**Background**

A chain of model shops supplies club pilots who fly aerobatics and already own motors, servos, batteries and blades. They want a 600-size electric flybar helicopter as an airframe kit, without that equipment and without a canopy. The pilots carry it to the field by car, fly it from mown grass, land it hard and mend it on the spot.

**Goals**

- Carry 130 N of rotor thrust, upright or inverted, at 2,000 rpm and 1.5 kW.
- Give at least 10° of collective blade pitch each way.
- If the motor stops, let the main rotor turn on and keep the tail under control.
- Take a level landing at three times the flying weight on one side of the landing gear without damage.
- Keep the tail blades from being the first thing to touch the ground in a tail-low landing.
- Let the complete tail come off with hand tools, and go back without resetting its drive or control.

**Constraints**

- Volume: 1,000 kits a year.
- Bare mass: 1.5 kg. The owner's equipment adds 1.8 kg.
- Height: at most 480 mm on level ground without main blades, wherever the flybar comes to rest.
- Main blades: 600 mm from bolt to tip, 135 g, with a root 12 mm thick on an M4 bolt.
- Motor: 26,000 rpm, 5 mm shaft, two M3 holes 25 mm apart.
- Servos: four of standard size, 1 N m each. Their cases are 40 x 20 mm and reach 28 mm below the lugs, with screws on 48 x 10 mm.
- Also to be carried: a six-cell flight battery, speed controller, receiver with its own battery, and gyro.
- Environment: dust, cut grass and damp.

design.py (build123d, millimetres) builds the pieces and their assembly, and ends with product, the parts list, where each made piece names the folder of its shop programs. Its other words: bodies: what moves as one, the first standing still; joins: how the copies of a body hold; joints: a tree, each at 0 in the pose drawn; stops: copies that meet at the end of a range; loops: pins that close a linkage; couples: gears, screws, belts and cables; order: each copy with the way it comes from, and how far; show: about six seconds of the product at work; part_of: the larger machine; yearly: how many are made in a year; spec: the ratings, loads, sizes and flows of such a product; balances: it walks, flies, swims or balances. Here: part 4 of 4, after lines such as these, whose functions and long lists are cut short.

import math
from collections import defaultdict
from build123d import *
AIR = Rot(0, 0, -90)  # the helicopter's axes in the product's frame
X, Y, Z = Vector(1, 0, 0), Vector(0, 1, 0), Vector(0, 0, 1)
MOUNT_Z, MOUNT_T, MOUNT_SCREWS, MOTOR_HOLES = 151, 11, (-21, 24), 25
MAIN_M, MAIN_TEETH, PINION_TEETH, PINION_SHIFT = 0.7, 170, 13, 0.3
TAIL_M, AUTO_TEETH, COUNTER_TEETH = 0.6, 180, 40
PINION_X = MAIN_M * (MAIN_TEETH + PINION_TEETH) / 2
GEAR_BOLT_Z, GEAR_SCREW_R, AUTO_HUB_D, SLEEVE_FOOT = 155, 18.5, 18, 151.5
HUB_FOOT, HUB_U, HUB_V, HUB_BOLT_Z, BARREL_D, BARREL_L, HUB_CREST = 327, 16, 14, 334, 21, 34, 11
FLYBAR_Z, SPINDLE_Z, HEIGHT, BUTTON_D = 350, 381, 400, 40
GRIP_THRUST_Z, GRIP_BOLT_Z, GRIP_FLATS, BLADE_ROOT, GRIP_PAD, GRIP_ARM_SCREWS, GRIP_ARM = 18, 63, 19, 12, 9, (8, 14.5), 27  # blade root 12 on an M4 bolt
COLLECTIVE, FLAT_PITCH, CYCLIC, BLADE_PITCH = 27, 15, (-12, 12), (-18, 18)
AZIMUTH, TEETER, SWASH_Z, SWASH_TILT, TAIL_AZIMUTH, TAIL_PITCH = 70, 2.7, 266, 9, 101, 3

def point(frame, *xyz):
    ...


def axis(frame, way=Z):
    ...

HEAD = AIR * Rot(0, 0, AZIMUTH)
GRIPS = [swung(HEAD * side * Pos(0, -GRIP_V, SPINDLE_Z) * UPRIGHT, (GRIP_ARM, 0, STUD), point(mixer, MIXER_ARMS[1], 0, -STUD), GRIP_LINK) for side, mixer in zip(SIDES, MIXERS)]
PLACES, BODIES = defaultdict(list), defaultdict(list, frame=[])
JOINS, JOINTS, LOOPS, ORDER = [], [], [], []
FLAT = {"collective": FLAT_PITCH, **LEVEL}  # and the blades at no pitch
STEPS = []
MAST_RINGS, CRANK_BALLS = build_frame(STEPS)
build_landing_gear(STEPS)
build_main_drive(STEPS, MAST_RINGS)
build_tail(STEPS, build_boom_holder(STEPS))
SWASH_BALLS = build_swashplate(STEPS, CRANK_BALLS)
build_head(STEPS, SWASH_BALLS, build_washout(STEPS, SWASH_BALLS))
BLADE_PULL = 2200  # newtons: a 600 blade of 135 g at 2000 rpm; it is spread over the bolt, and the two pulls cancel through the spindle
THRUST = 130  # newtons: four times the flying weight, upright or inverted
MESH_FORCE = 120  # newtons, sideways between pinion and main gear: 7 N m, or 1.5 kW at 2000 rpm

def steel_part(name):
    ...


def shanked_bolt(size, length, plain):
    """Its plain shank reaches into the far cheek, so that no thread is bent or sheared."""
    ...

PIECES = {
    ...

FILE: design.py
    "Screw M2x10": {"bought": "ISO4762 M2x10", "finish": "blackened steel"},
    "Screw M2x6": {"bought": "ISO4762 M2x6", "finish": "blackened steel"},
    "Screw M2x8": {"bought": "ISO4762 M2x8", "finish": "blackened steel"},
    "Screw M3x10": {"bought": "ISO4762 M3x10", "finish": "zinc steel"},
    "Screw M3x12": {"bought": "ISO4762 M3x12", "finish": "zinc steel"},
    "Screw M3x16": {"bought": "ISO4762 M3x16", "finish": "blackened steel"},
    "Screw M3x20": shanked_bolt(3, 20, HUB_V - 0.8),
    "Screw M3x25": shanked_bolt(3, 25, AUTO_HUB_D - 1),
    "Screw M3x8": {"bought": "ISO4762 M3x8", "finish": "zinc steel"},
    "Screw M4x10": {"bought": "ISO4762 M4x10", "finish": "blackened steel"},
    "Shaft bearing inner ring": steel_part("shielded ball bearing MR105, 5 x 10 x 4"),
    "Shaft bearing outer ring": steel_part("shielded ball bearing MR105, 5 x 10 x 4"),
    "Slider bearing inner ring": steel_part("flanged ball bearing MF117ZZ, 7 x 11 x 3"),
    "Slider bearing outer ring": steel_part("flanged ball bearing MF117ZZ, 7 x 11 x 3"),
    "Slider spacer": steel_part("spacer ring 7 x 8 x 6"),
    "Spacer ring 3": steel_part("shim ring 3 x 4.3 x 0.5"),
    "Spacer ring 5": steel_part("shim ring 5 x 6.6 x 1"),
    "Spacer ring 8": steel_part("shim ring 8 x 10 x 1"),
    "Spindle shim": steel_part("shim ring 8 x 10 x 0.5"),
    "Swash ball": steel_part("spherical plain bearing GE10C, 10 x 19 x 9"),
    "Swash ball ring": steel_part("spherical plain bearing GE10C, 10 x 19 x 9"),
    "Swash bearing inner ring": {"bought": "BEARING 6804"},
    "Swash bearing outer ring": {"bought": "BEARING 6804"},
    "Tail blade bolt": shanked_bolt(3, 18, 11.5),
    "Tail hub shim": steel_part("shim ring 3 x 6 x 0.5, DIN 988"),
    "Tail thrust bearing race": steel_part("thrust ball bearing F5-10M, 5 x 10 x 4"),
    "Tail thrust bearing washer": steel_part("thrust ball bearing F5-10M, 5 x 10 x 4"),
    "Thrust bearing race": steel_part("thrust ball bearing F8-14M, 8 x 14 x 4"),
    "Thrust bearing washer": steel_part("thrust ball bearing F8-14M, 8 x 14 x 4"),
    "Tube gear bearing inner ring": steel_part("flanged ball bearing F6700ZZ, 10 x 15 x 4"),
    "Tube gear bearing outer ring": steel_part("flanged ball bearing F6700ZZ, 10 x 15 x 4"),
    "Washer M3": {"bought": "ISO7089 M3", "finish": "zinc steel"},
}

product = {
    "name": "600-size flybar helicopter kit",
    "yearly": 1000,
    "pieces": PIECES,
    "bodies": BODIES,
    "joins": JOINS,
    "joints": JOINTS,
    "loops": LOOPS,
    "stops": [{"joint": "collective", "at": 0, "between": ["Swash outer ring-1", "Bearing block-2"]}],
    "couples": [  # the pinion drives the rotor; the ratios are counted from the rotor
        {"follows": "pinion", "drive": "rotor", "ratio": MAIN_TEETH / PINION_TEETH, "between": ["Pinion-1", "Main gear-1"]},
        {"follows": "countershaft", "drive": "rotor", "ratio": AUTO_TEETH / COUNTER_TEETH, "between": ["Counter gear-1", "Autorotation gear-1"]},
        {"follows": "torque tube", "drive": "countershaft", "ratio": 1, "between": ["Tube gear-1", "Mitre gear-1"]},
        {"follows": "tail rotor", "drive": "torque tube", "ratio": 1, "between": ["Mitre gear-2", "Tube gear-2"]}],
    "part_of": "radio-controlled helicopter, which its owner completes with motor, servos, battery and blades",
    "balances": True,  # it flies; bare, it sits back on its fin, until motor and battery bring its centre under the mast
    "order": ORDER + STEPS,
    "show": [
        {"move": {**FLAT, "tail lever": 0}, "seconds": 0.5},
        *[{"move": {"collective": lift, "cyclic.tilt": tilt, "cyclic.lean": SWASH_TILT + lean, "tail lever": 1.7 * tilt}, "seconds": 0.3}
          for lift in (COLLECTIVE - 1, 4) for tilt, lean in ((0, 10), (10, 0), (0, -10), (-10, 0))],
        {"move": {**FLAT, "teeter": 8, "tail lever": 0}, "seconds": 0.4},
        {"move": {"rotor": 360, "teeter": -TEETER}, "seconds": 1.4},
        {"move": {"rotor": 1080, "collective": COLLECTIVE - 2, "tail lever": -10}, "seconds": 1.8, "steady": True}],
    # No drives, cables or boards: the kit is sold without them. It takes a motor with a 5 mm shaft, four standard servos and a six-cell pack.
    "spec": {
        "grams": 1500,
        "size": [None, None, HEIGHT], "mates": [["Motor mount-1", f"PCD {MOTOR_HOLES}"]],
        "loads": [{"on": "Rotor hub-1", "newtons": THRUST, "way": -Z, "at": point(HEAD, 0, 0, SPINDLE_Z)},
                  {"on": "Motor mount-1", "newtons": MESH_FORCE, "way": axis(AIR, Y), "at": point(AIR, PINION_X, 0, MOUNT_Z + MOUNT_T)},
                  *[{"on": f"Blade bolt-{k + 1}", "newtons": BLADE_PULL, "way": axis(at), "at": point(at, 0, 0, GRIP_BOLT_Z)} for k, at in enumerate(GRIPS)]]},
}
